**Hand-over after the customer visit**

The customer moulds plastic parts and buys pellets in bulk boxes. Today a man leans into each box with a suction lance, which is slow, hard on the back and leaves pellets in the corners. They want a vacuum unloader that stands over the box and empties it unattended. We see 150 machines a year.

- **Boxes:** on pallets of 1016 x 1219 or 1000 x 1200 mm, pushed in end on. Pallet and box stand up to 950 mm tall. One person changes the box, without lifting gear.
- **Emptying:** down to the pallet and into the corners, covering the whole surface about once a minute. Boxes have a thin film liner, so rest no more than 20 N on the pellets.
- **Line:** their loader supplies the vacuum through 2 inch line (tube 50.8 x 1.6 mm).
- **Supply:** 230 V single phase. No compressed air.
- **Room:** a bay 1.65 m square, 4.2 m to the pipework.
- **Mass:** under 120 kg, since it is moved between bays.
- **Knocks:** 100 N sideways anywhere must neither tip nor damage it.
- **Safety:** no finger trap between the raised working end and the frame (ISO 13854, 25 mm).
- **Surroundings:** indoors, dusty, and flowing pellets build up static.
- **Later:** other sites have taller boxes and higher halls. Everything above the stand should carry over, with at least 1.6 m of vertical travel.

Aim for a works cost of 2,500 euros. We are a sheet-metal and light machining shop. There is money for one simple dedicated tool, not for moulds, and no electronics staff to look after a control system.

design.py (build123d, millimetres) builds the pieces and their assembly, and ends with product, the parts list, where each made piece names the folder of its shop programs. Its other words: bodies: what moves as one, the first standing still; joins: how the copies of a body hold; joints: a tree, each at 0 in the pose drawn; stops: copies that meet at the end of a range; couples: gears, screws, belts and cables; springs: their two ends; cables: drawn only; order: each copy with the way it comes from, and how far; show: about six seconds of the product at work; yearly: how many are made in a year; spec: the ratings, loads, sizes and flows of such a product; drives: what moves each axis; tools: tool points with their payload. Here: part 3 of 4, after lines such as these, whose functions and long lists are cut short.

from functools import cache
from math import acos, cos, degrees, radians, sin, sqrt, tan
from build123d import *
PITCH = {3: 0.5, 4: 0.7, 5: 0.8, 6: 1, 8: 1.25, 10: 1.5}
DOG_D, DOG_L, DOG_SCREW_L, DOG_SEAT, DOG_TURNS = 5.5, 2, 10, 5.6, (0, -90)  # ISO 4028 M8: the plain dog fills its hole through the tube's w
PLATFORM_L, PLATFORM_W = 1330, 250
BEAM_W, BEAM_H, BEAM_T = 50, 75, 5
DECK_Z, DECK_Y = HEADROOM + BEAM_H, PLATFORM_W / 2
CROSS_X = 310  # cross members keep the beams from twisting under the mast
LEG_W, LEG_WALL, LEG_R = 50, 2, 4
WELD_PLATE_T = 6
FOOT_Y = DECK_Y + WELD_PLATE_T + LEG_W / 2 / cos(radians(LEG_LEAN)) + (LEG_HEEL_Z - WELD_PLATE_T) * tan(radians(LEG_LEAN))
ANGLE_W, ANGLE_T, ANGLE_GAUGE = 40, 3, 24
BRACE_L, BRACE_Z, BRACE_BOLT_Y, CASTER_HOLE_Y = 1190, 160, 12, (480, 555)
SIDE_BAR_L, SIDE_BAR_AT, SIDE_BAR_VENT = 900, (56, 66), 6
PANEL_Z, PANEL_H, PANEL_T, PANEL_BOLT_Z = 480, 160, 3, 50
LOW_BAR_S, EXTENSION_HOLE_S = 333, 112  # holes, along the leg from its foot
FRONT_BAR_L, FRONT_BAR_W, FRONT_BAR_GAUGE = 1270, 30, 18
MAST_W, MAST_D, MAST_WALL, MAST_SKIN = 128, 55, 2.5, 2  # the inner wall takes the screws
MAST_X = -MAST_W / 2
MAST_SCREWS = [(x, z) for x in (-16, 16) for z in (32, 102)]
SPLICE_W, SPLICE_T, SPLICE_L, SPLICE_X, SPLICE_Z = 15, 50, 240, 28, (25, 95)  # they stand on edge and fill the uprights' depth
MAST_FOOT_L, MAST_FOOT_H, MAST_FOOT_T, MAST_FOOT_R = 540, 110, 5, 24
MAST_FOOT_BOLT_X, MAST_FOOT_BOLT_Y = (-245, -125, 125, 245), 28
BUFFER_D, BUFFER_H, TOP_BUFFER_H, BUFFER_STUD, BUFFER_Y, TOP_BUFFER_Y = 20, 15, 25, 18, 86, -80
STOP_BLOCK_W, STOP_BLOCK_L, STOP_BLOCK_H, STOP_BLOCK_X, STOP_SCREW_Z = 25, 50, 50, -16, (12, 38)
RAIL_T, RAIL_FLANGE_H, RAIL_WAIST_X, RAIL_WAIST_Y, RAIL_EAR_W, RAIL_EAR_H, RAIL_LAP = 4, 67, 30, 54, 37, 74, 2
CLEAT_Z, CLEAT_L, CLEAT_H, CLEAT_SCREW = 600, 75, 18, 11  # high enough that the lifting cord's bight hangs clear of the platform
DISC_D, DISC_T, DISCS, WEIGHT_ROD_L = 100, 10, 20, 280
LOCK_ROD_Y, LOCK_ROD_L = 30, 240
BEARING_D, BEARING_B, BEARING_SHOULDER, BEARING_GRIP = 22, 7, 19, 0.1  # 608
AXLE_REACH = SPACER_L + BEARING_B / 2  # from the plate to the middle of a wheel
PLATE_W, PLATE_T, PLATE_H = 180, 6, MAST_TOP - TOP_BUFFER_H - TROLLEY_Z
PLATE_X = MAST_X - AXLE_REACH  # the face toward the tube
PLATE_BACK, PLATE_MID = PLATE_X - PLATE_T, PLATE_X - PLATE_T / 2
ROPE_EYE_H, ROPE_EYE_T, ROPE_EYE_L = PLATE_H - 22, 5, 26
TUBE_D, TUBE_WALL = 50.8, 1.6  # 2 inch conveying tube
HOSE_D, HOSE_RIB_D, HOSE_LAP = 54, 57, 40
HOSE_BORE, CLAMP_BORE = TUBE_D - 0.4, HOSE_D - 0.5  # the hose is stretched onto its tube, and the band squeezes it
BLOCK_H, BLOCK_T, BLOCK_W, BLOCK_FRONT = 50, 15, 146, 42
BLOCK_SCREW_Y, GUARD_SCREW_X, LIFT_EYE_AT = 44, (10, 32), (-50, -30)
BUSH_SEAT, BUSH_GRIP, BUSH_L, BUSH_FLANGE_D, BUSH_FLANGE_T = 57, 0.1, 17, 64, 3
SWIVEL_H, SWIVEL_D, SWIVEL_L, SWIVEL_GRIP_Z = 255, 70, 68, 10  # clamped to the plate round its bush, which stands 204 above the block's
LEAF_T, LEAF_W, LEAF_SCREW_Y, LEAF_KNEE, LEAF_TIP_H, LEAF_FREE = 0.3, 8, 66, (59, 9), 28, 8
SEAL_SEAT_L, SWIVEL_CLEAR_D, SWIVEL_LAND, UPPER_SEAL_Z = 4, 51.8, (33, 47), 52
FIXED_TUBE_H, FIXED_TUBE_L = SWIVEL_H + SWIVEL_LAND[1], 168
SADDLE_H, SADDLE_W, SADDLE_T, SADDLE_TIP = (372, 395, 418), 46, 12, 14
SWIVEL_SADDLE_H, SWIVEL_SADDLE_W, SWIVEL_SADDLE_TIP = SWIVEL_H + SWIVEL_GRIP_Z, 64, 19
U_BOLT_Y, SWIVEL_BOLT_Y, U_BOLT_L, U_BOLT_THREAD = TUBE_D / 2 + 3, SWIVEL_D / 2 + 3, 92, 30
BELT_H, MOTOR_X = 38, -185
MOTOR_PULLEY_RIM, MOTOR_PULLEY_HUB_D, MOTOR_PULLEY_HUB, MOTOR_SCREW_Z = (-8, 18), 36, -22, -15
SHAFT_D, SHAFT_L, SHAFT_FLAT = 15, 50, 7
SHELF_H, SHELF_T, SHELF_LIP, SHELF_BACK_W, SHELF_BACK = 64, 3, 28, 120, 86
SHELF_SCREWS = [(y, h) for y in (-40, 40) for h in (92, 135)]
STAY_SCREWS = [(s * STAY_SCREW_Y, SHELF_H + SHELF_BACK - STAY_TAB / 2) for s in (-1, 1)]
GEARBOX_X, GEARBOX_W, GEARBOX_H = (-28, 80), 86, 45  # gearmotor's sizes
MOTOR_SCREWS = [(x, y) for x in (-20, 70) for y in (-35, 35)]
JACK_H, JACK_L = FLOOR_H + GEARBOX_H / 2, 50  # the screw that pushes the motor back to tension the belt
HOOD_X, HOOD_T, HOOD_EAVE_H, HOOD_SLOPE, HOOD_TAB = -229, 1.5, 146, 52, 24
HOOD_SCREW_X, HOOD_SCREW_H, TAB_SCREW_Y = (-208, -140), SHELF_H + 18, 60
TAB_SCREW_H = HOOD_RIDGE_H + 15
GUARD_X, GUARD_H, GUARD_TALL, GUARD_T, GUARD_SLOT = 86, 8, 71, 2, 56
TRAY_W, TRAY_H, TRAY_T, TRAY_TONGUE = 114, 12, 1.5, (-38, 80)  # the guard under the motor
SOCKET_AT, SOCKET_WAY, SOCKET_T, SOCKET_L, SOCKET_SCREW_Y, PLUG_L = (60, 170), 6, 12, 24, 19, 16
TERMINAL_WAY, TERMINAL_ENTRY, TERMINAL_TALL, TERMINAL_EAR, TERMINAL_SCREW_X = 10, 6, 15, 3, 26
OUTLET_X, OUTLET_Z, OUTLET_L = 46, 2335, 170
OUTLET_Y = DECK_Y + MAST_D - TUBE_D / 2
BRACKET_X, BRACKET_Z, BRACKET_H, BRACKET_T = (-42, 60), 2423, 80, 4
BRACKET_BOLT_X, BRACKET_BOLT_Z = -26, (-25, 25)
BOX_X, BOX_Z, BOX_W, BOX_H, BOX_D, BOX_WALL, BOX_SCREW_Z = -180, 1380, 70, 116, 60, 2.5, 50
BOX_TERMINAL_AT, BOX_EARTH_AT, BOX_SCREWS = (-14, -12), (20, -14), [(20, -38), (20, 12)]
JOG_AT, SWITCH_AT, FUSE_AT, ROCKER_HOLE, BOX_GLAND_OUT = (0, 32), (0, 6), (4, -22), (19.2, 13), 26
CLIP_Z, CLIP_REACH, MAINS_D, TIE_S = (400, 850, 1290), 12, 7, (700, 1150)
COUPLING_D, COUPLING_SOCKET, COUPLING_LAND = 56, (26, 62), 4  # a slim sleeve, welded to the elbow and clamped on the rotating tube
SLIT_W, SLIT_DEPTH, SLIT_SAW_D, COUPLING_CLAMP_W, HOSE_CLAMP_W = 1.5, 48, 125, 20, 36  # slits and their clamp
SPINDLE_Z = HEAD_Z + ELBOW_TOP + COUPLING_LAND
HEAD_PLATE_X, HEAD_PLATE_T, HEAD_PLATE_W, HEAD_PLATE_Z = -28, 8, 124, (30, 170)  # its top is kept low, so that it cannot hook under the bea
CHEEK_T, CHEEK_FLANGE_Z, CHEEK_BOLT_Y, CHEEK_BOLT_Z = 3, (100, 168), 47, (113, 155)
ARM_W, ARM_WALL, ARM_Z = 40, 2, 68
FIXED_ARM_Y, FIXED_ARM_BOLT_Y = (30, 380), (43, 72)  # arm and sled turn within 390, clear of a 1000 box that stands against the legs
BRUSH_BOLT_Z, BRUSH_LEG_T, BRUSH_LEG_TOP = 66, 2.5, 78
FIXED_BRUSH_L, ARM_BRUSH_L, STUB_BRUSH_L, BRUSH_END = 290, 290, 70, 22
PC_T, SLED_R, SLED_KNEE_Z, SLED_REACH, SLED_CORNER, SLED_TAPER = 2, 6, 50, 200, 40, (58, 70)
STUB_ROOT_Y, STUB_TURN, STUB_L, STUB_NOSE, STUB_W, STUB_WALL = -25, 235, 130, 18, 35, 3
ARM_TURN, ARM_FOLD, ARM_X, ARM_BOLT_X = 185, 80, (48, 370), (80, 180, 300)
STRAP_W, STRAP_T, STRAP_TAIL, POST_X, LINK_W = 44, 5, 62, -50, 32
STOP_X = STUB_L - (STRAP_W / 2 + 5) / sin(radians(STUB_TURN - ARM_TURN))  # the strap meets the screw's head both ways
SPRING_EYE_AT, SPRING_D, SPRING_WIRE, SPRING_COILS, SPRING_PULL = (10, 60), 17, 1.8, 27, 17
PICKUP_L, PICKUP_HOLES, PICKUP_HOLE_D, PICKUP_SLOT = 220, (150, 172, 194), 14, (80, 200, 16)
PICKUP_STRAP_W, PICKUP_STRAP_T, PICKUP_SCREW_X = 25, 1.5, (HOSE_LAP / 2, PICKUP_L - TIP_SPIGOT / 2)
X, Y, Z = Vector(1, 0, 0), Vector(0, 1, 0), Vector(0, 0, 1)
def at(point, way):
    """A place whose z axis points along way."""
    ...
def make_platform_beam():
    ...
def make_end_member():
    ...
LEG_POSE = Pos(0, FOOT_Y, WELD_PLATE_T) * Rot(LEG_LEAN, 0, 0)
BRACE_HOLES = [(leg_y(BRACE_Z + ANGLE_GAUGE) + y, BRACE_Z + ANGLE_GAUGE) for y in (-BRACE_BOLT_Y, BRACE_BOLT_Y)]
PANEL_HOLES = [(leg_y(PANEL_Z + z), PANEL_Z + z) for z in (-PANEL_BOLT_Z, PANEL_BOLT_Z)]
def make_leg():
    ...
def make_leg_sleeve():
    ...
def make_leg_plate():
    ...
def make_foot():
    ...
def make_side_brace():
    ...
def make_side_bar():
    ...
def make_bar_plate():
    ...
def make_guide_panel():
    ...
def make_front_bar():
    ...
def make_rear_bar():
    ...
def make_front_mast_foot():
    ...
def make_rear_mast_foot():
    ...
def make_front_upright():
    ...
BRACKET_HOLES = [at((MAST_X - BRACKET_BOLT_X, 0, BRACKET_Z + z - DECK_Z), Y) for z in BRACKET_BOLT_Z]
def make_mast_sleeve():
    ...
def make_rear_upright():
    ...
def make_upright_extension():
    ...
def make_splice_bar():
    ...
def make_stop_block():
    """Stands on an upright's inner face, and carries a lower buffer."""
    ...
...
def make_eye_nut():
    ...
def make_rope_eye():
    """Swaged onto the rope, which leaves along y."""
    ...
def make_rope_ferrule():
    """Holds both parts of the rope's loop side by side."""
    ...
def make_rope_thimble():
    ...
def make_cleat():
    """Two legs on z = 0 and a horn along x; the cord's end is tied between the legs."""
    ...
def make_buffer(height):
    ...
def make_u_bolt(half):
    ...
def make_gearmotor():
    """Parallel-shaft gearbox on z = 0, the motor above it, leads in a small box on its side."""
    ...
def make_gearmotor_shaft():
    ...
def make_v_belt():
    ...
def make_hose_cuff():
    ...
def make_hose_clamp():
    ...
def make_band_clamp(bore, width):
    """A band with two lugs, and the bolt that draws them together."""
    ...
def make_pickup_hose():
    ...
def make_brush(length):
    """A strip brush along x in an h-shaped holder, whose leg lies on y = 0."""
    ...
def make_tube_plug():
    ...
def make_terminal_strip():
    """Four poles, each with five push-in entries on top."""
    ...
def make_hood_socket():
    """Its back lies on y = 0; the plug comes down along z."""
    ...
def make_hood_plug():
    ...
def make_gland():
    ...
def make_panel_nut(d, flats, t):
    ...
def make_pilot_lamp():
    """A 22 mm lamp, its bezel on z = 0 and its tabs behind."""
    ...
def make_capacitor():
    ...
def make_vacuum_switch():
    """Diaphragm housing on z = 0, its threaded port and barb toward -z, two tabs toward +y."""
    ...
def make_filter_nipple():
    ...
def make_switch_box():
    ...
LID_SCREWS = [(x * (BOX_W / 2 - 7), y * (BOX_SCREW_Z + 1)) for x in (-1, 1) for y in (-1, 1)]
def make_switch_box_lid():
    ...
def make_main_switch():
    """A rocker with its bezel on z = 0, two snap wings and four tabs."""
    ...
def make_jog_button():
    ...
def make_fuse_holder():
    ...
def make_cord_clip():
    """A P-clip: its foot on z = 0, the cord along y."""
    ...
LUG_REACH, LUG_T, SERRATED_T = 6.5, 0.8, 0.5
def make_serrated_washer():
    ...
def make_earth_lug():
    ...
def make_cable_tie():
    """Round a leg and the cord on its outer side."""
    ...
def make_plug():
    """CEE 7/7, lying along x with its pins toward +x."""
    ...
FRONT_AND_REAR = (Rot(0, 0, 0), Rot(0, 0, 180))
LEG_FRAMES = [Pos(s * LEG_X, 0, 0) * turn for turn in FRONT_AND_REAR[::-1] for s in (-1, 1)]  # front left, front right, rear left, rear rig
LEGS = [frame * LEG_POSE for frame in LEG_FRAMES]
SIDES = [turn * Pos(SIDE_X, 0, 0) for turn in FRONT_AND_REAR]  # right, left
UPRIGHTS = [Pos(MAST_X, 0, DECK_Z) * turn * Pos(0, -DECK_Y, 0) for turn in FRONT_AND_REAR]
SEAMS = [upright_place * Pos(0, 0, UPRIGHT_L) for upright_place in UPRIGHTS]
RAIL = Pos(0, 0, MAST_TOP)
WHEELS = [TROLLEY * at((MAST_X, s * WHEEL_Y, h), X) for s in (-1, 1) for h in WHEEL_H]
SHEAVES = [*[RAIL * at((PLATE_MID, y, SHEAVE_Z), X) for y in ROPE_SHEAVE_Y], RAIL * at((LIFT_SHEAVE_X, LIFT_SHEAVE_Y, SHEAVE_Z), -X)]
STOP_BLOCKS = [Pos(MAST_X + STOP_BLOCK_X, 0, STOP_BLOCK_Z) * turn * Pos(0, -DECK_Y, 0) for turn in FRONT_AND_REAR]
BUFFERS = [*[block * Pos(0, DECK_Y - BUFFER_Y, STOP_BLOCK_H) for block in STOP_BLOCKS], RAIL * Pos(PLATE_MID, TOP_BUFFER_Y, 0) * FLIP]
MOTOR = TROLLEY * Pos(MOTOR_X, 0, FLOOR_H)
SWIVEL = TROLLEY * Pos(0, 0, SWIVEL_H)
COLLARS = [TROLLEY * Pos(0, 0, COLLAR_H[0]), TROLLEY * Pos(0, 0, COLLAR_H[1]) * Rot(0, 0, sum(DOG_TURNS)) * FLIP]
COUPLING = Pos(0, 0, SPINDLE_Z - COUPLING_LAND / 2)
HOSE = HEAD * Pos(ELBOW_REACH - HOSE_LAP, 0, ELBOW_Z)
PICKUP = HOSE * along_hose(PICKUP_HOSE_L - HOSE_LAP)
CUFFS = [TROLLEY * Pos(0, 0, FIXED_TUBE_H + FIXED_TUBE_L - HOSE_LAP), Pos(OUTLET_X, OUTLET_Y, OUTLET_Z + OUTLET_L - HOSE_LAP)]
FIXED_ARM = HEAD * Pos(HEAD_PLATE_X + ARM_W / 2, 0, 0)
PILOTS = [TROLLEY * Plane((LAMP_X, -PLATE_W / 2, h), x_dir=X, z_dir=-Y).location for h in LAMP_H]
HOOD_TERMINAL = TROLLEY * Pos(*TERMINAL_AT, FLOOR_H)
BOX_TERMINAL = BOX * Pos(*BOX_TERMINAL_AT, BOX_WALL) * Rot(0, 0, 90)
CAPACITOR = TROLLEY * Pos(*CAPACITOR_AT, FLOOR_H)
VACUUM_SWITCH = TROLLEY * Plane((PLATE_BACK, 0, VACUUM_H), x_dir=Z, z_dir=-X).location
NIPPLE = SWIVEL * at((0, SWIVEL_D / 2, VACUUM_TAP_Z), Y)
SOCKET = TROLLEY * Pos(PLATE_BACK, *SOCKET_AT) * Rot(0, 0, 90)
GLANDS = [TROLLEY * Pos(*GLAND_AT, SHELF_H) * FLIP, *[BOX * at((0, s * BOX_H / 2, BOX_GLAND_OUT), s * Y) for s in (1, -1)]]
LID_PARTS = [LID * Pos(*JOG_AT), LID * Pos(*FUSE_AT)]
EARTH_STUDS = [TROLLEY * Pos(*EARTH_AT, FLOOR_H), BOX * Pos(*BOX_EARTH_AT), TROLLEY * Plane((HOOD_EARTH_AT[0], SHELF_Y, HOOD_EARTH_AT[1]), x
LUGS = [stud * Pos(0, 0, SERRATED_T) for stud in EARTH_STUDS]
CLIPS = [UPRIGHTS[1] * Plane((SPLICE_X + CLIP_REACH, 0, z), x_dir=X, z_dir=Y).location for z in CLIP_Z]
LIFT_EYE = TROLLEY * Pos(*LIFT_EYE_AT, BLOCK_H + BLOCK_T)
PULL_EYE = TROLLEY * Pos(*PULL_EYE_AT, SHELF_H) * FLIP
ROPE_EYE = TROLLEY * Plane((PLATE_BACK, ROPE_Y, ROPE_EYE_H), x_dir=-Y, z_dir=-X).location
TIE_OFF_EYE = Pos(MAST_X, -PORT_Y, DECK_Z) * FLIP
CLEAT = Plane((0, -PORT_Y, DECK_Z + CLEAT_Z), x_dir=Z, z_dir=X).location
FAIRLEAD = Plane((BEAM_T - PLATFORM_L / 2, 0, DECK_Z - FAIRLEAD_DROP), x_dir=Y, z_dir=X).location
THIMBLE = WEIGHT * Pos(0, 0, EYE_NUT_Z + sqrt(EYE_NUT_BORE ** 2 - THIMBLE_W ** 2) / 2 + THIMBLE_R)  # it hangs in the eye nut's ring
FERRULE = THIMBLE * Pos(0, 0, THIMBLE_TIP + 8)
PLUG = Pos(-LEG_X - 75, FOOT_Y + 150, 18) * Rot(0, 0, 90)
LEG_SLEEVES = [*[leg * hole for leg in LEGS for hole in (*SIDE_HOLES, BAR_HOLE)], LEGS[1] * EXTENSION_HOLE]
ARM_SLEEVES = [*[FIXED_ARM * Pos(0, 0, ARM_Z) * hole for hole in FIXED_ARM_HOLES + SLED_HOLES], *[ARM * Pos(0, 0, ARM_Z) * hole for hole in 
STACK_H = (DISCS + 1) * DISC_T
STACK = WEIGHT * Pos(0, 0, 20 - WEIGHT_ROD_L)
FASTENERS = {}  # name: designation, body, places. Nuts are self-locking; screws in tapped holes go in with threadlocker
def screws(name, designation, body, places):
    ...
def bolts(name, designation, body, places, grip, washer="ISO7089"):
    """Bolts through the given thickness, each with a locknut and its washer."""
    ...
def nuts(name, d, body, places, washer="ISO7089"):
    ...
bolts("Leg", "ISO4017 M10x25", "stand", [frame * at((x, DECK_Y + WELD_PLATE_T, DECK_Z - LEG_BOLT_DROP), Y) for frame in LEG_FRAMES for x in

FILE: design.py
bolts("Brace", "ISO4017 M8x65", "stand", [side * at((ANGLE_T, s * y, z), X) for side in SIDES for s in (-1, 1) for y, z in BRACE_HOLES], LEG_W + ANGLE_T)
bolts("Panel", "ISO4017 M8x65", "stand", [side * at((PANEL_T, s * y, z), X) for side in SIDES for s in (-1, 1) for y, z in PANEL_HOLES], LEG_W + PANEL_T)
bolts("Bar", "ISO4017 M8x65", "stand", [leg * at((0, LEG_W / 2 + ANGLE_T, LOW_BAR_S), Y) for leg in LEGS], LEG_W + ANGLE_T)
bolts("Bonding", "ISO4017 M8x65", "stand", [LEGS[1] * at((0, LEG_W / 2, EXTENSION_HOLE_S), Y)], LEG_W)  # takes the plant's static bonding strap
bolts("Mast foot", "ISO4017 M8x25", "stand", [Pos(x, s * (DECK_Y - MAST_FOOT_BOLT_Y), DECK_Z + MAST_FOOT_T) for s in (-1, 1) for x in MAST_FOOT_BOLT_X], MAST_FOOT_T + BEAM_T)
bolts("Upright", "ISO4762 M8x20", "stand", [rail * at((x, -MAST_WALL, z), -Y) for rail in UPRIGHTS for x, z in MAST_SCREWS], MAST_WALL + MAST_FOOT_T)
for name, side in (("Lower", -1), ("Upper", 1)):
    screws(f"{name} splice screw", "ISO7380 M6x16", "stand", [seam * at((s * SPLICE_X, 0, side * z), Y) for seam in SEAMS for s in (-1, 1) for z in SPLICE_Z])
screws("Top rail screw", "ISO4762 M8x25", "stand", [RAIL * Pos(x, y, RAIL_T) for x, y in RAIL_SCREWS])
screws("Stop block screw", "ISO4762 M8x20", "stand", [block * at((0, -MAST_WALL, z), -Y) for block in STOP_BLOCKS for z in STOP_SCREW_Z])
screws("Keeper pin", "ISO7380 M5x25", "stand", [RAIL * pin for pin in KEEPER_PINS])
screws("Cleat screw", "TAPPING 3.5x25", "stand", [CLEAT * Pos(s * CLEAT_SCREW, 0, CLEAT_H) for s in (-1, 1)])
nuts("Fairlead", 8, "stand", [FAIRLEAD * Pos(0, 0, -BEAM_T) * FLIP])
nuts("Upper buffer", 6, "stand", [BUFFERS[2] * Pos(0, 0, -RAIL_T) * FLIP])
bolts("Pulley", "ISO4762 M8x40", "stand", [place * Pos(0, 0, AXLE_REACH) for place in SHEAVES], 2 * AXLE_REACH + RAIL_T)
bolts("Outlet", "ISO4017 M6x70", "stand", [at((BRACKET_BOLT_X, DECK_Y + MAST_D + BRACKET_T, BRACKET_Z + z), Y) for z in BRACKET_BOLT_Z], MAST_D + BRACKET_T)
screws("Box screw", "ISO7380 M4x8", "stand", [BOX * Pos(x, y, BOX_WALL) for x, y in BOX_SCREWS])
screws("Stand earth screw", "ISO7380 M4x6", "stand", [LUGS[1] * Pos(0, 0, LUG_T)])
screws("Box terminal screw", "ISO4762 M3x10", "stand", [BOX_TERMINAL * Pos(s * TERMINAL_SCREW_X, 0, TERMINAL_EAR) for s in (-1, 1)])
screws("Lid screw", "ISO7380 M4x12", "stand", [LID * Pos(x, y) for x, y in LID_SCREWS])
screws("Clip screw", "TAPPING 3.5x9.5", "stand", [clip * Pos(0, 0, 2.4) for clip in CLIPS])

bolts("Wheel", "ISO4762 M8x40", "trolley", [place * Pos(0, 0, AXLE_REACH) for place in WHEELS], 2 * AXLE_REACH + PLATE_T)
bolts("Rope", "ISO7380 M6x20", "trolley", [ROPE_EYE * Pos(0, 0, -PLATE_T) * FLIP], PLATE_T + ROPE_EYE_T, washer=False)
screws("Block screw", "ISO4762 M6x20", "trolley", [TROLLEY * at((PLATE_BACK, s * BLOCK_SCREW_Y, BLOCK_H + BLOCK_T / 2), -X) for s in (-1, 1)])
screws("Leaf screw", "ISO7380 M4x8", "trolley", [TROLLEY * Pos(0, LEAF_SCREW_Y, BLOCK_H + BLOCK_T + LEAF_T)])
screws("Saddle screw", "ISO4762 M6x20", "trolley", [TROLLEY * at((PLATE_BACK, 0, h), -X) for _, h in U_BOLTS])
nuts("U-bolt", 6, "trolley", [TROLLEY * at((PLATE_BACK, s * y, h), -X) for y, h in U_BOLTS for s in (-1, 1)])
bolts("Shelf", "ISO4762 M6x20", "trolley", [TROLLEY * at((PLATE_X, y, h), X) for y, h in SHELF_SCREWS], PLATE_T + SHELF_T)
screws("Stay washer", "ISO7089 M4", "trolley", [TROLLEY * at((PLATE_BACK - SHELF_T, y, h), -X) for y, h in STAY_SCREWS])
screws("Stay screw", "ISO7380 M4x10", "trolley", [place * Pos(0, 0, WASHER[4][2]) for place in FASTENERS["Stay washer"][2]])
screws("Motor washer", "ISO7089 M5", "trolley", [MOTOR * Pos(x, y, -SHELF_T) * FLIP for x, y in MOTOR_SCREWS])
screws("Motor screw", "ISO4017 M5x16", "trolley", [place * Pos(0, 0, WASHER[5][2]) for place in FASTENERS["Motor washer"][2]])
screws("Jack screw", f"ISO4017 M6x{JACK_L}", "trolley", [TROLLEY * at((MOTOR_X + GEARBOX_X[1] + JACK_L, 0, JACK_H), X)])
screws("Jack nut", "ISO4032 M6", "trolley", [TROLLEY * at((PLATE_X, 0, JACK_H), X)])
screws("Tray screw", "ISO7380 M4x8", "trolley", [TROLLEY * at((PLATE_BACK - TRAY_T, y, h), -X) for y, h in TRAY_SCREWS])
screws("Socket screw", "ISO4762 M3x8", "trolley", [TROLLEY * at((PLATE_BACK - TERMINAL_EAR, y, h), -X) for y, h in SOCKET_SCREWS])
screws("Clinch nut", "CLINCH M4", "trolley", [TROLLEY * at((x, s * (SHELF_Y - SHELF_T), HOOD_SCREW_H), -s * Y) for s in (-1, 1) for x in HOOD_SCREW_X])
screws("Hood screw", "ISO7380 M4x8", "trolley", [*[TROLLEY * at((x, s * PLATE_W / 2, HOOD_SCREW_H), s * Y) for s in (-1, 1) for x in HOOD_SCREW_X],
                                                *[TROLLEY * at((PLATE_BACK - HOOD_T, s * TAB_SCREW_Y, TAB_SCREW_H), -X) for s in (-1, 1)]])
screws("Guard screw", "ISO7380 M5x12", "trolley", [TROLLEY * at((x, s * (BLOCK_W / 2 + GUARD_T), BLOCK_H + BLOCK_T / 2), s * Y) for s in (-1, 1) for x in GUARD_SCREW_X])
screws("Terminal screw", "ISO4762 M3x6", "trolley", [HOOD_TERMINAL * Pos(s * TERMINAL_SCREW_X, 0, TERMINAL_EAR) for s in (-1, 1)])
nuts("Pull eye", 6, "trolley", [PULL_EYE * Pos(0, 0, -SHELF_T) * FLIP], washer=False)
nuts("Capacitor", 8, "trolley", [CAPACITOR * Pos(0, 0, -SHELF_T) * FLIP], washer=False)
for name, stud, wall, length in (("Trolley earth", EARTH_STUDS[0], SHELF_T, 12), ("Hood earth", EARTH_STUDS[2], HOOD_T, 10)):
    bolts(name, f"ISO7380 M4x{length}", "trolley", [stud * Pos(0, 0, -wall) * FLIP], wall + SERRATED_T + LUG_T, washer=False)
screws("Motor set screw", "ISO4026 M6x10", "motor shaft", [TROLLEY * at(side * (r + 10) + Vector(MOTOR_X, 0, BELT_H + MOTOR_SCREW_Z), side) for side, r in ((-X, SHAFT_FLAT), (-Y, SHAFT_D / 2))])

DOG_SCREW = f"ISO4028 M8x{DOG_SCREW_L}"
for name, heights in (("Hub", DOG_H[:1]), ("Collar", DOG_H[1:])):
    screws(f"{name} screw", DOG_SCREW, "head", [TROLLEY * place for h in heights for place in dog_places(TUBE_D / 2 - DOG_L + DOG_SCREW_L, h)])
PLATE_OUTSIDE = HEAD_PLATE_X - HEAD_PLATE_T
bolts("Cheek", "ISO7380 M6x20", "head", [HEAD * at((PLATE_OUTSIDE, s * CHEEK_BOLT_Y, z), -X) for s in (-1, 1) for z in CHEEK_BOLT_Z], HEAD_PLATE_T + CHEEK_T, washer=False)
bolts("Fixed arm", "ISO7380 M6x60", "head", [HEAD * at((PLATE_OUTSIDE, y, ARM_Z), -X) for y in FIXED_ARM_BOLT_Y], HEAD_PLATE_T + ARM_W)
# Sled and clear strip are polycarbonate: their nuts sit on wide washers, and are tightened to 1.2 N m over their running torque
bolts("Sled", "ISO7380 M5x55", "head", [FIXED_ARM * at((-ARM_W / 2 - BRUSH_LEG_T, FIXED_BRUSH_Y + y, BRUSH_BOLT_Z), -X) for y in brush_holes(FIXED_BRUSH_L)], BRUSH_LEG_T + ARM_W + PC_T, washer="DIN9021")
screws("Stub brush screw", "TAPPING 4.8x9.5", "head", [STUB * at((STUB_BRUSH_X + x, -STUB_W / 2 - BRUSH_LEG_T, BRUSH_BOLT_Z), -Y) for x in brush_holes(STUB_BRUSH_L)])
bolts("Stop", "ISO4762 M6x45", "head", [STUB * Pos(STOP_X, 0, ARM_Z + STUB_W / 2)], STUB_W)
screws("Hose screw", "TAPPING 3.5x9.5", "pickup", [PICKUP * Pos(PICKUP_SCREW_X[0], 0, HOSE_D / 2 + PICKUP_STRAP_T)])
screws("Tip washer", "ISO7089 M4", "pickup", [PICKUP * Pos(PICKUP_SCREW_X[1], 0, TUBE_D / 2 + k * WASHER[4][2]) for k in (0, 1)])  # they pack the strap to the hose's height
screws("Tip screw", "ISO7380 M4x16", "pickup", [PICKUP * Pos(PICKUP_SCREW_X[1], 0, HOSE_D / 2 + PICKUP_STRAP_T)])
nuts("Spring eye", 6, "head", [SPRING_EYE * Pos(0, 0, -CHEEK_T) * FLIP], washer=False)
STRAP_TOP = ARM_Z + ARM_W / 2 + STRAP_T
bolts("Pivot", "ISO7380 M8x65", "brush arm", [ARM * Pos(0, 0, STRAP_TOP)], ARM_W + 2 * STRAP_T)
bolts("Link", "ISO7380 M6x60", "brush arm", [ARM * Pos(ARM_BOLT_X[0], 0, STRAP_TOP)], ARM_W + 2 * STRAP_T)
bolts("Strap", "ISO7380 M6x55", "brush arm", [ARM * Pos(x, 0, STRAP_TOP) for x in ARM_BOLT_X[1:]], ARM_W + STRAP_T)
bolts("Post", "ISO7380 M6x50", "brush arm", [ARM * Pos(POST_X, 0, STRAP_TOP)], STRAP_T, washer=False)
nuts("Keeper", 6, "brush arm", [ARM * Pos(POST_X, 0, SPRING_EYE_AT[1] - SPRING_D / 2 - 1) * FLIP], washer=False)  # keeps the spring's hook on the post
bolts("Brush", "ISO7380 M5x55", "brush arm", [ARM * at((ARM_BRUSH_X + x, ARM_W / 2 + BRUSH_LEG_T, BRUSH_BOLT_Z), Y) for x in brush_holes(ARM_BRUSH_L)], BRUSH_LEG_T + ARM_W + PC_T, washer="DIN9021")

screws("Weight rod", f"ROD M8x{WEIGHT_ROD_L}", "weight", [WEIGHT * Pos(0, 0, 9)])
screws("Jam nut", "ISO4032 M8", "weight", [WEIGHT * FLIP])
nuts("Weight base", 8, "weight", [STACK * Pos(0, 0, 6) * FLIP])
nuts("Weight clamp", 8, "weight", [STACK * Pos(0, 0, 6 + STACK_H)])
screws("Lock rod", f"ROD M8x{LOCK_ROD_L}", "weight", [STACK * Pos(0, LOCK_ROD_Y, 6 + (STACK_H + LOCK_ROD_L) / 2)])
nuts("Lock rod", 8, "weight", [STACK * Pos(0, LOCK_ROD_Y, 6) * FLIP, STACK * Pos(0, LOCK_ROD_Y, 6 + STACK_H)], washer=False)


def fitted(name):
    designation, _, places = FASTENERS[name]
    return [place * make_fastener(designation) for place in places]


if __name__ == "__main__":
    beam, end_member, leg, leg_plate, foot = make_platform_beam(), make_end_member(), make_leg(), make_leg_plate(), make_foot()
    brace, side_bar, bar_plate, panel = make_side_brace(), make_side_bar(), make_bar_plate(), make_guide_panel()
    extension, splice_bar, buffer, disc = make_upright_extension(), make_splice_bar(), make_buffer(BUFFER_H), make_weight_disc()
    wheel, sheave, spacer = make_guide_wheel(), make_cord_pulley(), make_wheel_spacer()
    inner_ring, outer_ring = make_bearing_ring(12.5, 8), make_bearing_ring(BEARING_D, 13)
    saddle, u_bolt, tube_bush, pivot_bush = make_saddle(), make_u_bolt(U_BOLT_Y), make_tube_bush(), make_pivot_bush()
    cuff, hose_clamp, long_brush, tube_plug, small_eye = make_hose_cuff(), make_hose_clamp(), make_brush(ARM_BRUSH_L), make_tube_plug(), make_eye_bolt("DIN 580 M6")
    terminal, gland, clip, lug = make_terminal_strip(), make_gland(), make_cord_clip(), make_earth_lug()
    circlip, o_ring, cable_tie, gland_nut, lock_washer = make_circlip(), make_o_ring(), make_cable_tie(), make_panel_nut(16, 20, 4), make_serrated_washer()
    leg_sleeve, mast_sleeve, arm_sleeve = make_leg_sleeve(), make_mast_sleeve(), make_arm_sleeve()
    stop_block, thrust_collar = make_stop_block(), make_thrust_collar()
    pilot_nut, lid_nut = make_panel_nut(22, 26, 5), make_panel_nut(12, 15, 3)
    assembly = Compound(children=[
        *[turn * Pos(0, -DECK_Y, DECK_Z) * beam for turn in FRONT_AND_REAR],  # Platform beam
        *[turn * Pos(x, 0, DECK_Z) * end_member for x in (PLATFORM_L / 2, CROSS_X) for turn in FRONT_AND_REAR],  # End member
        *[place * leg for place in LEGS],  # Leg
        *[frame * Pos(0, DECK_Y + WELD_PLATE_T, DECK_Z) * FACING * leg_plate for frame in LEG_FRAMES],  # Leg plate
        *[place * leg_sleeve for place in LEG_SLEEVES],  # Leg sleeve
        *[frame * Pos(0, FOOT_Y, 0) * foot for frame in LEG_FRAMES],  # Foot
        *[side * Pos(0, 0, BRACE_Z) * brace for side in SIDES],  # Side brace
        *[side * Pos(ANGLE_T + SIDE_BAR_AT[0], 0, BRACE_Z + ANGLE_T + SIDE_BAR_AT[1]) * side_bar for side in SIDES],  # Side bar
        *[side * Pos(ANGLE_T, y, BRACE_Z + ANGLE_T) * FACING * bar_plate for side in SIDES for y in (-SIDE_BAR_L / 2, SIDE_BAR_L / 2 + WELD_PLATE_T)],  # Bar plate
        *[side * Pos(0, 0, PANEL_Z) * ACROSS * panel for side in SIDES],  # Guide panel
        Rot(0, 0, 180) * LEG_POSE * Pos(0, LEG_W / 2, LOW_BAR_S + FRONT_BAR_GAUGE) * Rot(0, 180, 0) * make_front_bar(),  # Front bar-1
        LEG_POSE * Pos(0, LEG_W / 2, LOW_BAR_S + ANGLE_GAUGE) * Rot(0, 180, 0) * make_rear_bar(),  # Rear bar-1
        Pos(0, -DECK_Y, DECK_Z) * make_front_mast_foot(),  # Front mast foot-1
        Pos(0, DECK_Y, DECK_Z) * make_rear_mast_foot(),  # Rear mast foot-1
        UPRIGHTS[0] * make_front_upright(),  # Front upright-1
        UPRIGHTS[1] * make_rear_upright(),  # Rear upright-1
        *[UPRIGHTS[1] * hole * mast_sleeve for hole in BRACKET_HOLES],  # Mast sleeve
        *[seam * extension for seam in SEAMS],  # Upright extension
        *[seam * Pos(s * SPLICE_X, -MAST_WALL - SPLICE_T / 2, 0) * splice_bar for seam in SEAMS for s in (-1, 1)],  # Splice bar
        UPRIGHTS[0] * Pos(0, -MAST_D, 0) * FACING * make_lower_cover_strip(),  # Lower cover strip-1
        SEAMS[0] * Pos(0, -MAST_D, 0) * FACING * make_upper_cover_strip(),  # Upper cover strip-1
        RAIL * make_top_rail(),  # Top rail-1
        RAIL * Pos(MAST_X, -PORT_Y, RAIL_T) * make_eye_bolt("M8 long shank"),  # Lifting eye-1
        TIE_OFF_EYE * make_eye_bolt("DIN 580 M8"),  # Tie-off eye-1
        FAIRLEAD * make_eye_bolt("M8 long shank"),  # Fairlead eye-1
        CLEAT * make_cleat(),  # Cleat-1
        *[place * stop_block for place in STOP_BLOCKS],  # Stop block
        *[place * buffer for place in BUFFERS[:2]],  # Buffer
        BUFFERS[2] * make_buffer(TOP_BUFFER_H),  # Top buffer-1
        *[place * wheel for place in WHEELS],  # Guide wheel
        *[place * sheave for place in SHEAVES],  # Cord pulley
        *[place * Pos(0, 0, -BEARING_B / 2) * inner_ring for place in WHEELS + SHEAVES],  # Bearing inner ring
        *[place * Pos(0, 0, -BEARING_B / 2) * outer_ring for place in WHEELS + SHEAVES],  # Bearing outer ring
        *[place * Pos(0, 0, BEARING_B / 2) * circlip for place in WHEELS + SHEAVES],  # Circlip
        *[place * turn * Pos(0, 0, -AXLE_REACH) * spacer for place in WHEELS + SHEAVES for turn in (Rot(0, 0, 0), FLIP)],  # Wheel spacer
        Pos(0, DECK_Y + MAST_D + BRACKET_T, BRACKET_Z) * FACING * make_outlet_bracket(),  # Outlet bracket-1
        Pos(OUTLET_X, OUTLET_Y, OUTLET_Z) * make_outlet_tube(),  # Outlet tube-1
        *[place * cuff for place in CUFFS],  # Hose cuff
        *[place * Pos(0, 0, 14) * Rot(0, 0, turn) * hose_clamp for place, turn in zip(CUFFS, (180, 90))],  # Cuff clamp
        STACK * Pos(0, 0, 6) * make_weight_base(),  # Weight base-1
        *[STACK * Pos(0, 0, 6 + DISC_T * (k + 1)) * Rot(0, 0, 180 * k) * disc for k in range(DISCS)],  # Weight disc
        WEIGHT * make_eye_nut(),  # Weight eye-1
        THIMBLE * make_rope_thimble(),  # Rope thimble-1
        FERRULE * make_rope_ferrule(),  # Rope ferrule-1
        ROPE_EYE * make_rope_eye(),  # Rope eye-1
        TROLLEY * Pos(PLATE_BACK, 0, 0) * ACROSS * make_trolley_plate(),  # Trolley plate-1
        TROLLEY * Pos(0, 0, BLOCK_H) * make_bearing_block(),  # Bearing block-1
        TROLLEY * Pos(0, 0, BLOCK_H + BLOCK_T) * make_earthing_leaf(),  # Earthing leaf-1
        *[place * tube_bush for place in (TROLLEY * Pos(0, 0, BLOCK_H + BLOCK_T), SWIVEL * FLIP)],  # Tube bush
        SWIVEL * make_swivel_collar(),  # Swivel collar-1

        *[SWIVEL * Pos(0, 0, z + SEAL_SEAT_L / 2) * o_ring for z in (BUSH_L, UPPER_SEAL_Z)],  # O-ring
        TROLLEY * Pos(0, 0, FIXED_TUBE_H) * make_fixed_tube(),  # Fixed tube-1
        *[TROLLEY * Pos(0, 0, h - SADDLE_T / 2) * saddle for h in SADDLE_H],  # Saddle
        *[TROLLEY * Pos(0, 0, h) * u_bolt for h in SADDLE_H],  # U-bolt
        TROLLEY * Pos(0, 0, SWIVEL_SADDLE_H - SADDLE_T / 2) * make_swivel_saddle(),  # Swivel saddle-1
        TROLLEY * Pos(0, 0, SWIVEL_SADDLE_H) * make_u_bolt(SWIVEL_BOLT_Y),  # Swivel U-bolt-1
        *[place * small_eye for place in (LIFT_EYE, SPRING_EYE, PULL_EYE)],  # Eye bolt
        TROLLEY * Pos(0, 0, SHELF_H) * make_motor_shelf(),  # Motor shelf-1
        MOTOR * make_gearmotor(),  # Gearmotor-1
        MOTOR * make_gearmotor_shaft(),  # Gearmotor shaft-1
        TROLLEY * Pos(MOTOR_X, 0, BELT_H) * make_motor_pulley(),  # Motor pulley-1
        TROLLEY * Pos(0, 0, BELT_H) * make_tube_pulley(),  # Tube pulley-1
        TROLLEY * Pos(0, 0, BELT_H) * make_v_belt(),  # V-belt-1
        TROLLEY * make_hood(),  # Hood-1
        TROLLEY * Pos(0, 0, GUARD_H) * make_belt_guard(),  # Belt guard-1
        TROLLEY * Pos(0, 0, TRAY_H) * make_pulley_guard(),  # Pulley guard-1
        SOCKET * make_hood_socket(),  # Hood socket-1
        SOCKET * Pos(0, 0, SOCKET_L) * make_hood_plug(),  # Hood plug-1
        PILOTS[0] * make_pilot_lamp(),  # Power lamp-1
        PILOTS[1] * make_pilot_lamp(),  # Rotation lamp-1
        *[place * Pos(0, 0, -HOOD_T) * FLIP * pilot_nut for place in PILOTS],  # Pilot nut
        CAPACITOR * make_capacitor(),  # Run capacitor-1
        VACUUM_SWITCH * make_vacuum_switch(),  # Vacuum switch-1
        VACUUM_SWITCH * Pos(0, 0, -PLATE_T) * FLIP * make_panel_nut(10, 14, 4),  # Port nut-1
        NIPPLE * make_filter_nipple(),  # Filter nipple-1
        *[place * terminal for place in (HOOD_TERMINAL, BOX_TERMINAL)],  # Terminal strip
        *[place * gland for place in GLANDS],  # Cable gland
        *[place * Pos(0, 0, -wall) * FLIP * gland_nut for place, wall in zip(GLANDS, (SHELF_T, BOX_WALL, BOX_WALL))],  # Gland nut
        *[place * lug for place in LUGS],  # Earth lug
        *[place * lock_washer for place in EARTH_STUDS],  # Serrated washer
        *[LEGS[2] * Pos(0, 0, s) * cable_tie for s in TIE_S],  # Cable tie
        BOX * make_switch_box(),  # Switch box-1
        LID * make_switch_box_lid(),  # Switch box lid-1
        LID * Pos(*SWITCH_AT) * make_main_switch(),  # Main switch-1
        LID_PARTS[0] * make_jog_button(),  # Jog button-1
        LID_PARTS[1] * make_fuse_holder(),  # Fuse holder-1
        *[place * Pos(0, 0, -BOX_WALL) * FLIP * lid_nut for place in LID_PARTS],  # Barrel nut
        *[place * clip for place in CLIPS],  # Cord clip
        PLUG * make_plug(),  # Mains plug-1
        Pos(0, 0, SPINDLE_Z) * make_rotating_tube(),  # Rotating tube-1
        *[place * thrust_collar for place in COLLARS],  # Thrust collar
        COUPLING * make_coupling(),  # Coupling-1
        COUPLING * Pos(0, 0, COUPLING_TOP - COUPLING_CLAMP_W / 2 - 2) * Rot(0, 0, 45) * make_band_clamp(COUPLING_D, COUPLING_CLAMP_W),  # Coupling clamp-1
        HEAD * make_elbow(),  # Elbow-1
        HEAD * make_left_cheek(),  # Left cheek-1
        HEAD * make_right_cheek(),  # Right cheek-1
        HEAD * Pos(PLATE_OUTSIDE, 0, 0) * ACROSS * make_head_plate(),  # Head plate-1
        FIXED_ARM * Pos(0, 0, ARM_Z) * make_fixed_arm(),  # Fixed arm-1
        FIXED_ARM * Pos(ARM_W / 2, FIXED_BRUSH_Y, 0) * make_sled(),  # Sled-1
        STUB * Pos(0, 0, ARM_Z) * make_stub(),  # Stub-1
        STUB * Pos(0, 0, ARM_Z) * STOP_HOLE * make_stub_sleeve(),  # Stub sleeve-1
        *[place * arm_sleeve for place in ARM_SLEEVES],  # Arm sleeve
        *[ARM * Pos(0, 0, ARM_Z) * turn * Pos(0, 0, STUB_W / 2) * pivot_bush for turn in (Rot(0, 0, 0), FLIP)],  # Pivot bush
        ARM * Pos(0, 0, ARM_Z - ARM_W / 2) * make_pivot_sleeve(),  # Pivot sleeve-1
        ARM * Pos(0, 0, ARM_Z) * make_brush_arm(),  # Brush arm-1
        ARM * Pos(0, 0, ARM_Z + ARM_W / 2) * make_arm_strap(),  # Arm strap-1
        ARM * Pos(0, 0, ARM_Z - ARM_W / 2 - STRAP_T) * make_arm_link(),  # Arm link-1
        ARM * Pos(ARM_BRUSH_X, -ARM_W / 2, 0) * FACING * make_clear_strip(),  # Clear strip-1
        *[place * long_brush for place in (FIXED_ARM * Pos(-ARM_W / 2, FIXED_BRUSH_Y, 0) * Rot(0, 0, 90), ARM * Pos(ARM_BRUSH_X, ARM_W / 2, 0))],  # Long brush
        STUB * Pos(STUB_BRUSH_X, -STUB_W / 2, 0) * Rot(0, 0, 180) * make_brush(STUB_BRUSH_L),  # Short brush-1
        *[place * tube_plug for place in (FIXED_ARM * Pos(0, FIXED_ARM_Y[1], ARM_Z) * Rot(-90, 0, 0), ARM * Pos(ARM_X[0], 0, ARM_Z) * Rot(0, -90, 0), ARM * Pos(ARM_X[1], 0, ARM_Z) * Rot(0, 90, 0))],  # Tube plug
        at(SPRING_FROM, SPRING_WAY) * make_arm_spring(),  # Arm spring-1
        HOSE * make_pickup_hose(),  # Pickup hose-1
        HOSE * Pos(HOSE_LAP / 2, 0, 0) * Rot(0, -90, 0) * make_band_clamp(CLAMP_BORE, HOSE_CLAMP_W),  # Hose clamp-1
        PICKUP * make_pickup_tube(),  # Pickup tube-1
        PICKUP * Pos(0, 0, HOSE_D / 2) * make_pickup_strap(),  # Pickup strap-1
        PICKUP * Pos(PICKUP_L, 0, 0) * Rot(0, 90, 0) * make_end_fitting(),  # End fitting-1
        *fitted("Leg bolt"),  # Leg bolt
        *fitted("Leg nut"),  # Leg nut
        *fitted("Brace bolt"),  # Brace bolt
        *fitted("Brace washer"),  # Brace washer
        *fitted("Brace nut"),  # Brace nut
        *fitted("Panel bolt"),  # Panel bolt
        *fitted("Panel washer"),  # Panel washer
        *fitted("Panel nut"),  # Panel nut
        *fitted("Bar bolt"),  # Bar bolt
        *fitted("Bar washer"),  # Bar washer
        *fitted("Bar nut"),  # Bar nut
        *fitted("Bonding bolt"),  # Bonding bolt
        *fitted("Bonding washer"),  # Bonding washer
        *fitted("Bonding nut"),  # Bonding nut
        *fitted("Mast foot bolt"),  # Mast foot bolt
        *fitted("Mast foot washer"),  # Mast foot washer
        *fitted("Mast foot nut"),  # Mast foot nut
        *fitted("Upright bolt"),  # Upright bolt
        *fitted("Upright washer"),  # Upright washer
        *fitted("Upright nut"),  # Upright nut
        *fitted("Lower splice screw"),  # Lower splice screw
        *fitted("Upper splice screw"),  # Upper splice screw
        *fitted("Top rail screw"),  # Top rail screw
        *fitted("Stop block screw"),  # Stop block screw
        *fitted("Keeper pin"),  # Keeper pin
        *fitted("Cleat screw"),  # Cleat screw
        *fitted("Fairlead washer"),  # Fairlead washer
        *fitted("Fairlead nut"),  # Fairlead nut
        *fitted("Upper buffer washer"),  # Upper buffer washer
        *fitted("Upper buffer nut"),  # Upper buffer nut
        *fitted("Pulley bolt"),  # Pulley bolt
        *fitted("Pulley washer"),  # Pulley washer
        *fitted("Pulley nut"),  # Pulley nut
        *fitted("Outlet bolt"),  # Outlet bolt
        *fitted("Outlet washer"),  # Outlet washer
        *fitted("Outlet nut"),  # Outlet nut
        *fitted("Box screw"),  # Box screw
        *fitted("Stand earth screw"),  # Stand earth screw
        *fitted("Box terminal screw"),  # Box terminal screw
        *fitted("Lid screw"),  # Lid screw
        *fitted("Clip screw"),  # Clip screw
        *fitted("Wheel bolt"),  # Wheel bolt
        *fitted("Wheel washer"),  # Wheel washer
        *fitted("Wheel nut"),  # Wheel nut
        *fitted("Rope bolt"),  # Rope bolt
        *fitted("Rope nut"),  # Rope nut
        *fitted("Block screw"),  # Block screw
        *fitted("Leaf screw"),  # Leaf screw
        *fitted("Saddle screw"),  # Saddle screw
        *fitted("U-bolt washer"),  # U-bolt washer
        *fitted("U-bolt nut"),  # U-bolt nut
        *fitted("Shelf bolt"),  # Shelf bolt
        *fitted("Shelf washer"),  # Shelf washer
        *fitted("Shelf nut"),  # Shelf nut
        *fitted("Stay washer"),  # Stay washer
        *fitted("Stay screw"),  # Stay screw
        *fitted("Motor washer"),  # Motor washer
        *fitted("Motor screw"),  # Motor screw
        *fitted("Jack screw"),  # Jack screw
        *fitted("Jack nut"),  # Jack nut
        *fitted("Tray screw"),  # Tray screw
        *fitted("Socket screw"),  # Socket screw
        *fitted("Clinch nut"),  # Clinch nut
        *fitted("Hood screw"),  # Hood screw
        *fitted("Guard screw"),  # Guard screw
        *fitted("Terminal screw"),  # Terminal screw
        *fitted("Pull eye nut"),  # Pull eye nut
        *fitted("Capacitor nut"),  # Capacitor nut
        *fitted("Trolley earth bolt"),  # Trolley earth bolt
        *fitted("Trolley earth nut"),  # Trolley earth nut
        *fitted("Hood earth bolt"),  # Hood earth bolt
        *fitted("Hood earth nut"),  # Hood earth nut
        *fitted("Motor set screw"),  # Motor set screw
        *fitted("Hub screw"),  # Hub screw
        *fitted("Collar screw"),  # Collar screw
        *fitted("Cheek bolt"),  # Cheek bolt
        *fitted("Cheek nut"),  # Cheek nut
        *fitted("Fixed arm bolt"),  # Fixed arm bolt
        *fitted("Fixed arm washer"),  # Fixed arm washer
        *fitted("Fixed arm nut"),  # Fixed arm nut
        *fitted("Sled bolt"),  # Sled bolt
        *fitted("Sled washer"),  # Sled washer
        *fitted("Sled nut"),  # Sled nut
        *fitted("Stub brush screw"),  # Stub brush screw
        *fitted("Stop bolt"),  # Stop bolt
        *fitted("Stop washer"),  # Stop washer
        *fitted("Stop nut"),  # Stop nut
        *fitted("Hose screw"),  # Hose screw
        *fitted("Tip washer"),  # Tip washer
        *fitted("Tip screw"),  # Tip screw
        *fitted("Spring eye nut"),  # Spring eye nut
        *fitted("Pivot bolt"),  # Pivot bolt
        *fitted("Pivot washer"),  # Pivot washer
        *fitted("Pivot nut"),  # Pivot nut
        *fitted("Link bolt"),  # Link bolt
        *fitted("Link washer"),  # Link washer
        *fitted("Link nut"),  # Link nut
        *fitted("Strap bolt"),  # Strap bolt
        *fitted("Strap washer"),  # Strap washer
        *fitted("Strap nut"),  # Strap nut
        *fitted("Post bolt"),  # Post bolt
        *fitted("Post nut"),  # Post nut
        *fitted("Keeper nut"),  # Keeper nut
        *fitted("Brush bolt"),  # Brush bolt
        *fitted("Brush washer"),  # Brush washer
        *fitted("Brush nut"),  # Brush nut
        *fitted("Weight rod"),  # Weight rod
        *fitted("Jam nut"),  # Jam nut
        *fitted("Weight base washer"),  # Weight base washer
        *fitted("Weight base nut"),  # Weight base nut
        *fitted("Weight clamp washer"),  # Weight clamp washer
        *fitted("Weight clamp nut"),  # Weight clamp nut
        *fitted("Lock rod"),  # Lock rod
        *fitted("Lock rod nut"),  # Lock rod nut
    ])


# ================================================================ the product
def named(piece, *numbers):
    """Copies of a piece by their numbers; all of a fastener's if none is given."""
    return [f"{piece}-{k}" for k in numbers or (range(1, len(FASTENERS[piece][2]) + 1) if piece in FASTENERS else (1,))]


def fastened(body):
    return [copy for name, (_, on, _) in FASTENERS.items() if on == body for copy in named(name)]


def made(material, finish, *names):
    return {name: {"folder": name.lower().replace(" ", "_"), "material": material, "finish": finish} for name in names}


def bought(name, finish, material, grams, *threads):
    piece = {"bought": name, "finish": finish, "material": material, "grams": grams}
    return {**piece, "threads": list(threads)} if threads else piece


def thread(male, d, start, end, pitch=None):
    return {"male": male, "d": d, "pitch": pitch or PITCH[d], "from": list(start), "to": list(end)}


def eye_bolt(kind, grams):
    d, length = EYES[kind][:2]
    return bought(f"eye bolt {kind}", "zinc steel", "steel", grams, thread(True, d, (0, 0, 0), (0, 0, -length)))


def u_bolt_for(tube, half, grams):
    return bought(f"U-bolt M6 for {tube} tube, long legs", "zinc steel", "steel", grams, *[thread(True, 6, (U_BOLT_THREAD - U_BOLT_L, s * half, 0), (-U_BOLT_L, s * half, 0)) for s in (-1, 1)])


def panel_nut(name, d, t, pitch):
    return bought(name, "black plastic", "PA6", 2, thread(False, d, (0, 0, 0), (0, 0, t), pitch))


STEEL, SHEET, BAR = "mild steel S235", "aluminium 5052-H32", "aluminium 6061-T6"
BLACK, GREY, LIGHT = "#16181c paint", "#a9adb0 paint", "#dfe2e4 paint"
GEARMOTOR = "parallel-shaft gear motor 230 V 6 W, 625:1, 2 rpm, gears for 20 N m, 15 mm shaft for 500 N overhung, with thermal protector"
CONNECTOR = "keyed and latching connector, plug and socket, 4 poles, 250 V 6 A, earth mates first"
SWITCH_BOX = "switch box 116 x 70 x 60"
PIECES = {
    **made(STEEL, BLACK, "Platform beam", "End member", "Leg", "Leg plate", "Foot", "Side brace", "Side bar", "Bar plate", "Front bar", "Rear bar", "Weight disc", "Weight base"),
    **made(STEEL, "zinc steel", "Leg sleeve"),
    **made(STEEL, GREY, "Front mast foot", "Rear mast foot"),
    **made("aluminium 6063-T6", "#d5d8dc aluminium", "Front upright", "Rear upright", "Upright extension"),
    **made(SHEET, "#dc1030 paint", "Lower cover strip", "Upper cover strip"),
    **made(SHEET, LIGHT, "Top rail", "Hood", "Belt guard", "Pulley guard"),
    **made(SHEET, "aluminium", "Trolley plate", "Motor shelf", "Outlet bracket", "Left cheek", "Right cheek", "Pickup strap"),
    **made(SHEET, BLACK, "Guide panel", "Head plate", "Arm strap", "Arm link"),
    **made(BAR, BLACK, "Stub", "Fixed arm", "Brush arm"),
    **made(BAR, "aluminium", "Mast sleeve", "Arm sleeve", "Stub sleeve", "Splice bar", "Stop block", "Bearing block", "Saddle", "Swivel saddle", "Swivel collar", "Thrust collar", "Coupling", "Tube pulley", "Motor pulley", "Fixed tube", "Rotating tube", "Outlet tube", "Pickup tube"),
    **made("aluminium 6061-T4", "aluminium", "Elbow"),
    **made("acetal (POM)", "white plastic", "Guide wheel", "Cord pulley", "Tube bush", "Pivot bush", "End fitting"),
    **made("stainless steel 303", "stainless steel", "Wheel spacer", "Pivot sleeve"),
    **made("spring steel", "zinc steel", "Arm spring"),
    "Earthing leaf": {"folder": "earthing_leaf", "material": "phosphor bronze", "finish": "bronze", "flexible": True},
    **made("PC", "clear", "Sled", "Clear strip"),
    **{name: {"bought": designation} for name, (designation, _, _) in FASTENERS.items()},
    **{name: bought(f"set screw with dog point, ISO 4028 M8 x {DOG_SCREW_L}", "blackened steel", "steel", 2, thread(True, 8, (0, 0, 0), (0, 0, DOG_L - DOG_SCREW_L))) for name in ("Hub screw", "Collar screw")},
    **{name: bought("wide washer DIN 9021 M5", "zinc steel", "steel", 1.5) for name in ("Sled washer", "Brush washer")},
    "Bearing inner ring": bought("sealed ball bearing 608-2RS", "steel", "bearing steel 100Cr6", 4),
    "Bearing outer ring": bought("sealed ball bearing 608-2RS", "steel", "bearing steel 100Cr6", 8),
    "Circlip": {**bought("circlip DIN 472 22 x 1", "blackened steel", "spring steel", 1), "flexible": True},
    "O-ring": {"bought": "ORING 50x3", "material": "rubber NBR"},
    "Cable gland": bought("cable gland M16 for 7 mm cord", "black plastic", "PA6", 8, thread(True, 16, (0, 0, 0), (0, 0, -8), 1.5)),
    "Gland nut": panel_nut("gland locknut M16", 16, 4, 1.5),
    "Lifting eye": eye_bolt("M8 long shank", 70),
    "Fairlead eye": eye_bolt("M8 long shank", 70),
    "Cleat": bought("horn cleat 75 mm", "#e4e4de plastic", "PA6", 8),
    "Tie-off eye": eye_bolt("DIN 580 M8", 55),
    "Eye bolt": eye_bolt("DIN 580 M6", 30),
    "Weight eye": bought("eye nut DIN 582 M8", "zinc steel", "steel", 50, thread(False, 8, (0, 0, 0), (0, 0, 10))),
    "Rope eye": bought("swaged eye terminal for 2 mm wire rope", "stainless steel", "stainless steel 316", 7),
    "Rope ferrule": bought("oval crimp ferrule EN 13411-3 for a loop of 2 mm wire rope", "copper", "copper", 2),
    "Rope thimble": bought("thimble DIN 6899 for 2 mm wire rope", "stainless steel", "stainless steel 316", 2),
    "Buffer": bought("rubber buffer 20 x 15 with M6 stud", "black rubber", "rubber", 14, thread(True, 6, (0, 0, 0), (0, 0, -BUFFER_STUD))),
    "Top buffer": bought("rubber buffer 20 x 25 with M6 stud", "black rubber", "rubber", 18, thread(True, 6, (0, 0, 0), (0, 0, -BUFFER_STUD))),
    "U-bolt": u_bolt_for("2 inch", U_BOLT_Y, 60),
    "Swivel U-bolt": u_bolt_for(f"{SWIVEL_D} mm", SWIVEL_BOLT_Y, 66),
    "Gearmotor": bought(GEARMOTOR, "black paint", "aluminium", 1950, *[thread(False, 5, (x, y, 0), (x, y, 14)) for x, y in MOTOR_SCREWS]),
    "Gearmotor shaft": bought(GEARMOTOR, "steel", "steel", 115),
    "V-belt": bought("link V-belt, section Z, 670 long", "black rubber", "rubber", 40),
    "Hose cuff": bought("push-on cuff for 2 inch hose", "#97a3ae plastic", "TPE", 20),
    "Cuff clamp": bought("worm-drive hose clamp 40-60", "stainless steel", "stainless steel 304", 25),
    "Hose clamp": bought("wide band hose clamp 52-55 with one bolt", "stainless steel", "stainless steel 304", 75),
    "Coupling clamp": bought("T-bolt band clamp 55-59", "stainless steel", "stainless steel 304", 60),
    "Pickup hose": {**bought("wire-reinforced polyurethane hose, 2 inch, 900 long", "#a9adb8 plastic", "TPU", 380), "tube": HOSE_D},
    "Long brush": bought("strip brush 290 long, 36 trim, in aluminium holder", "black plastic", "PA6", 120),
    "Short brush": bought("strip brush 70 long, 36 trim, in aluminium holder", "black plastic", "PA6", 30),
    "Tube plug": bought("ribbed plug for 40 x 40 tube", "black plastic", "LDPE", 7),
    "Power lamp": bought("pilot lamp 22 mm, green LED, 230 V", "#1f6b3a plastic", "PC", 18, thread(True, 22, (0, 0, 0), (0, 0, -12), 1)),
    "Rotation lamp": bought("pilot lamp 22 mm, light green LED, 230 V", "#7fc860 plastic", "PC", 18, thread(True, 22, (0, 0, 0), (0, 0, -12), 1)),
    "Pilot nut": panel_nut("panel nut M22 x 1", 22, 5, 1),
    "Run capacitor": bought("motor run capacitor 0.8 uF 450 V, M8 stud", "white plastic", "PP", 35, thread(True, 8, (0, 0, 0), (0, 0, -14))),
    "Vacuum switch": bought("vacuum switch, 1 NO, closes at -5 mbar, adjustable, 230 V 3 A", "black plastic", "PBT-GF30", 35, thread(True, 10, (0, 0, 0), (0, 0, -14), 1)),
    "Port nut": panel_nut("panel nut M10 x 1", 10, 4, 1),
    "Filter nipple": bought("hose nipple M5 with sintered filter", "brass", "brass", 4, thread(True, 5, (0, 0, 0), (0, 0, -8))),
    "Terminal strip": bought("terminal strip, 4 poles, push-in, 400 V 16 A", "#c9ccd0 plastic", "PA6 V0", 20),
    "Hood socket": bought(CONNECTOR, "white plastic", "PA6 V0", 8),
    "Hood plug": bought(CONNECTOR, "white plastic", "PA6 V0", 6),
    "Earth lug": bought("ring terminal M4 for the earth wire", "tin", "copper", 0.4),
    "Serrated washer": bought("serrated lock washer DIN 6798 A 4.3", "zinc steel", "spring steel", 0.1),
    "Cable tie": {**bought("cable tie 4.8 x 250", "black plastic", "PA6", 1), "flexible": True},
    "Switch box": bought(SWITCH_BOX, "#e4e4de plastic", "ABS V0", 80, *[thread(False, 4, (x, y, BOX_D - BOX_WALL), (x, y, BOX_D - BOX_WALL - 12)) for x, y in LID_SCREWS]),
    "Switch box lid": bought("lid for switch box 116 x 70", "#e4e4de plastic", "ABS V0", 22),
    "Main switch": bought("snap-in rocker switch 21 x 15, 2 poles, 250 V 6 A", "black plastic", "PA6 V0", 6),
    "Jog button": bought("push button 12 mm, 1 NO, 250 V 3 A", "#e8e0c0 plastic", "PA6 V0", 8, thread(True, 12, (0, 0, 0), (0, 0, -10), 0.75)),
    "Fuse holder": bought("panel fuse holder with fuse 5 x 20, T 2 A 250 V", "black plastic", "PA6 V0", 8, thread(True, 12, (0, 0, 0), (0, 0, -10), 0.75)),
    "Barrel nut": panel_nut("panel nut M12 x 0.75", 12, 3, 0.75),
    "Cord clip": bought("P-clip for 7 mm cord", "#c8501e plastic", "PA6", 2),
    "Mains plug": bought("mains plug CEE 7/7, 250 V 16 A", "black plastic", "PVC", 45),
}

ROLLERS = [f"wheel {k}" for k in range(1, 5)] + [f"pulley {k}" for k in range(1, 4)]
ROLLER_COPIES = named("Guide wheel", 1, 2, 3, 4) + named("Cord pulley", 1, 2, 3)
BODIES = {
    "stand": named("Platform beam", 1, 2),
    "trolley": [*[f"{piece}-1" for piece in ("Trolley plate", "Rope eye", "Bearing block", "Earthing leaf", "Swivel collar", "Fixed tube", "Eye bolt", "Motor shelf", "Gearmotor", "V-belt", "Hood", "Belt guard", "Power lamp", "Rotation lamp",
                                             "Pulley guard", "Swivel saddle", "Swivel U-bolt", "Hood socket", "Hood plug",
                                             "Run capacitor", "Vacuum switch", "Port nut", "Filter nipple", "Terminal strip", "Cable gland", "Gland nut", "Earth lug", "Hose cuff", "Cuff clamp")],
                "Eye bolt-3", "Earth lug-3", *named("Serrated washer", 1, 3), *named("O-ring", 1, 2), *named("Tube bush", 1, 2), *named("Saddle", 1, 2, 3), *named("U-bolt", 1, 2, 3), *named("Pilot nut", 1, 2),
                *named("Bearing inner ring", 1, 2, 3, 4), *named("Wheel spacer", *range(1, 9)), *fastened("trolley")],
    "motor shaft": ["Gearmotor shaft-1", "Motor pulley-1", *fastened("motor shaft")],
    "head": [*[f"{piece}-1" for piece in ("Rotating tube", "Tube pulley", "Thrust collar", "Coupling", "Coupling clamp", "Elbow", "Left cheek", "Right cheek", "Head plate", "Fixed arm", "Sled", "Stub", "Stub sleeve", "Long brush", "Short brush", "Tube plug",
                                          "Arm spring", "Pickup hose", "Hose clamp")], "Eye bolt-2", "Thrust collar-2", *named("Arm sleeve", *range(1, 6)), *named("Pivot bush", 1, 2), *fastened("head")],
    "pickup": ["Pickup tube-1", "Pickup strap-1", "End fitting-1", *fastened("pickup")],
    "brush arm": ["Brush arm-1", "Arm strap-1", "Arm link-1", "Pivot sleeve-1", "Clear strip-1", "Long brush-2", *named("Arm sleeve", *range(6, 12)), *named("Tube plug", 2, 3), *fastened("brush arm")],
    "weight": ["Weight eye-1", "Rope thimble-1", "Rope ferrule-1", "Weight base-1", *named("Weight disc", *range(1, DISCS + 1)), *fastened("weight")],
    **{body: [copy, f"Bearing outer ring-{k}", f"Circlip-{k}"] for k, (body, copy) in enumerate(zip(ROLLERS, ROLLER_COPIES), 1)},
}
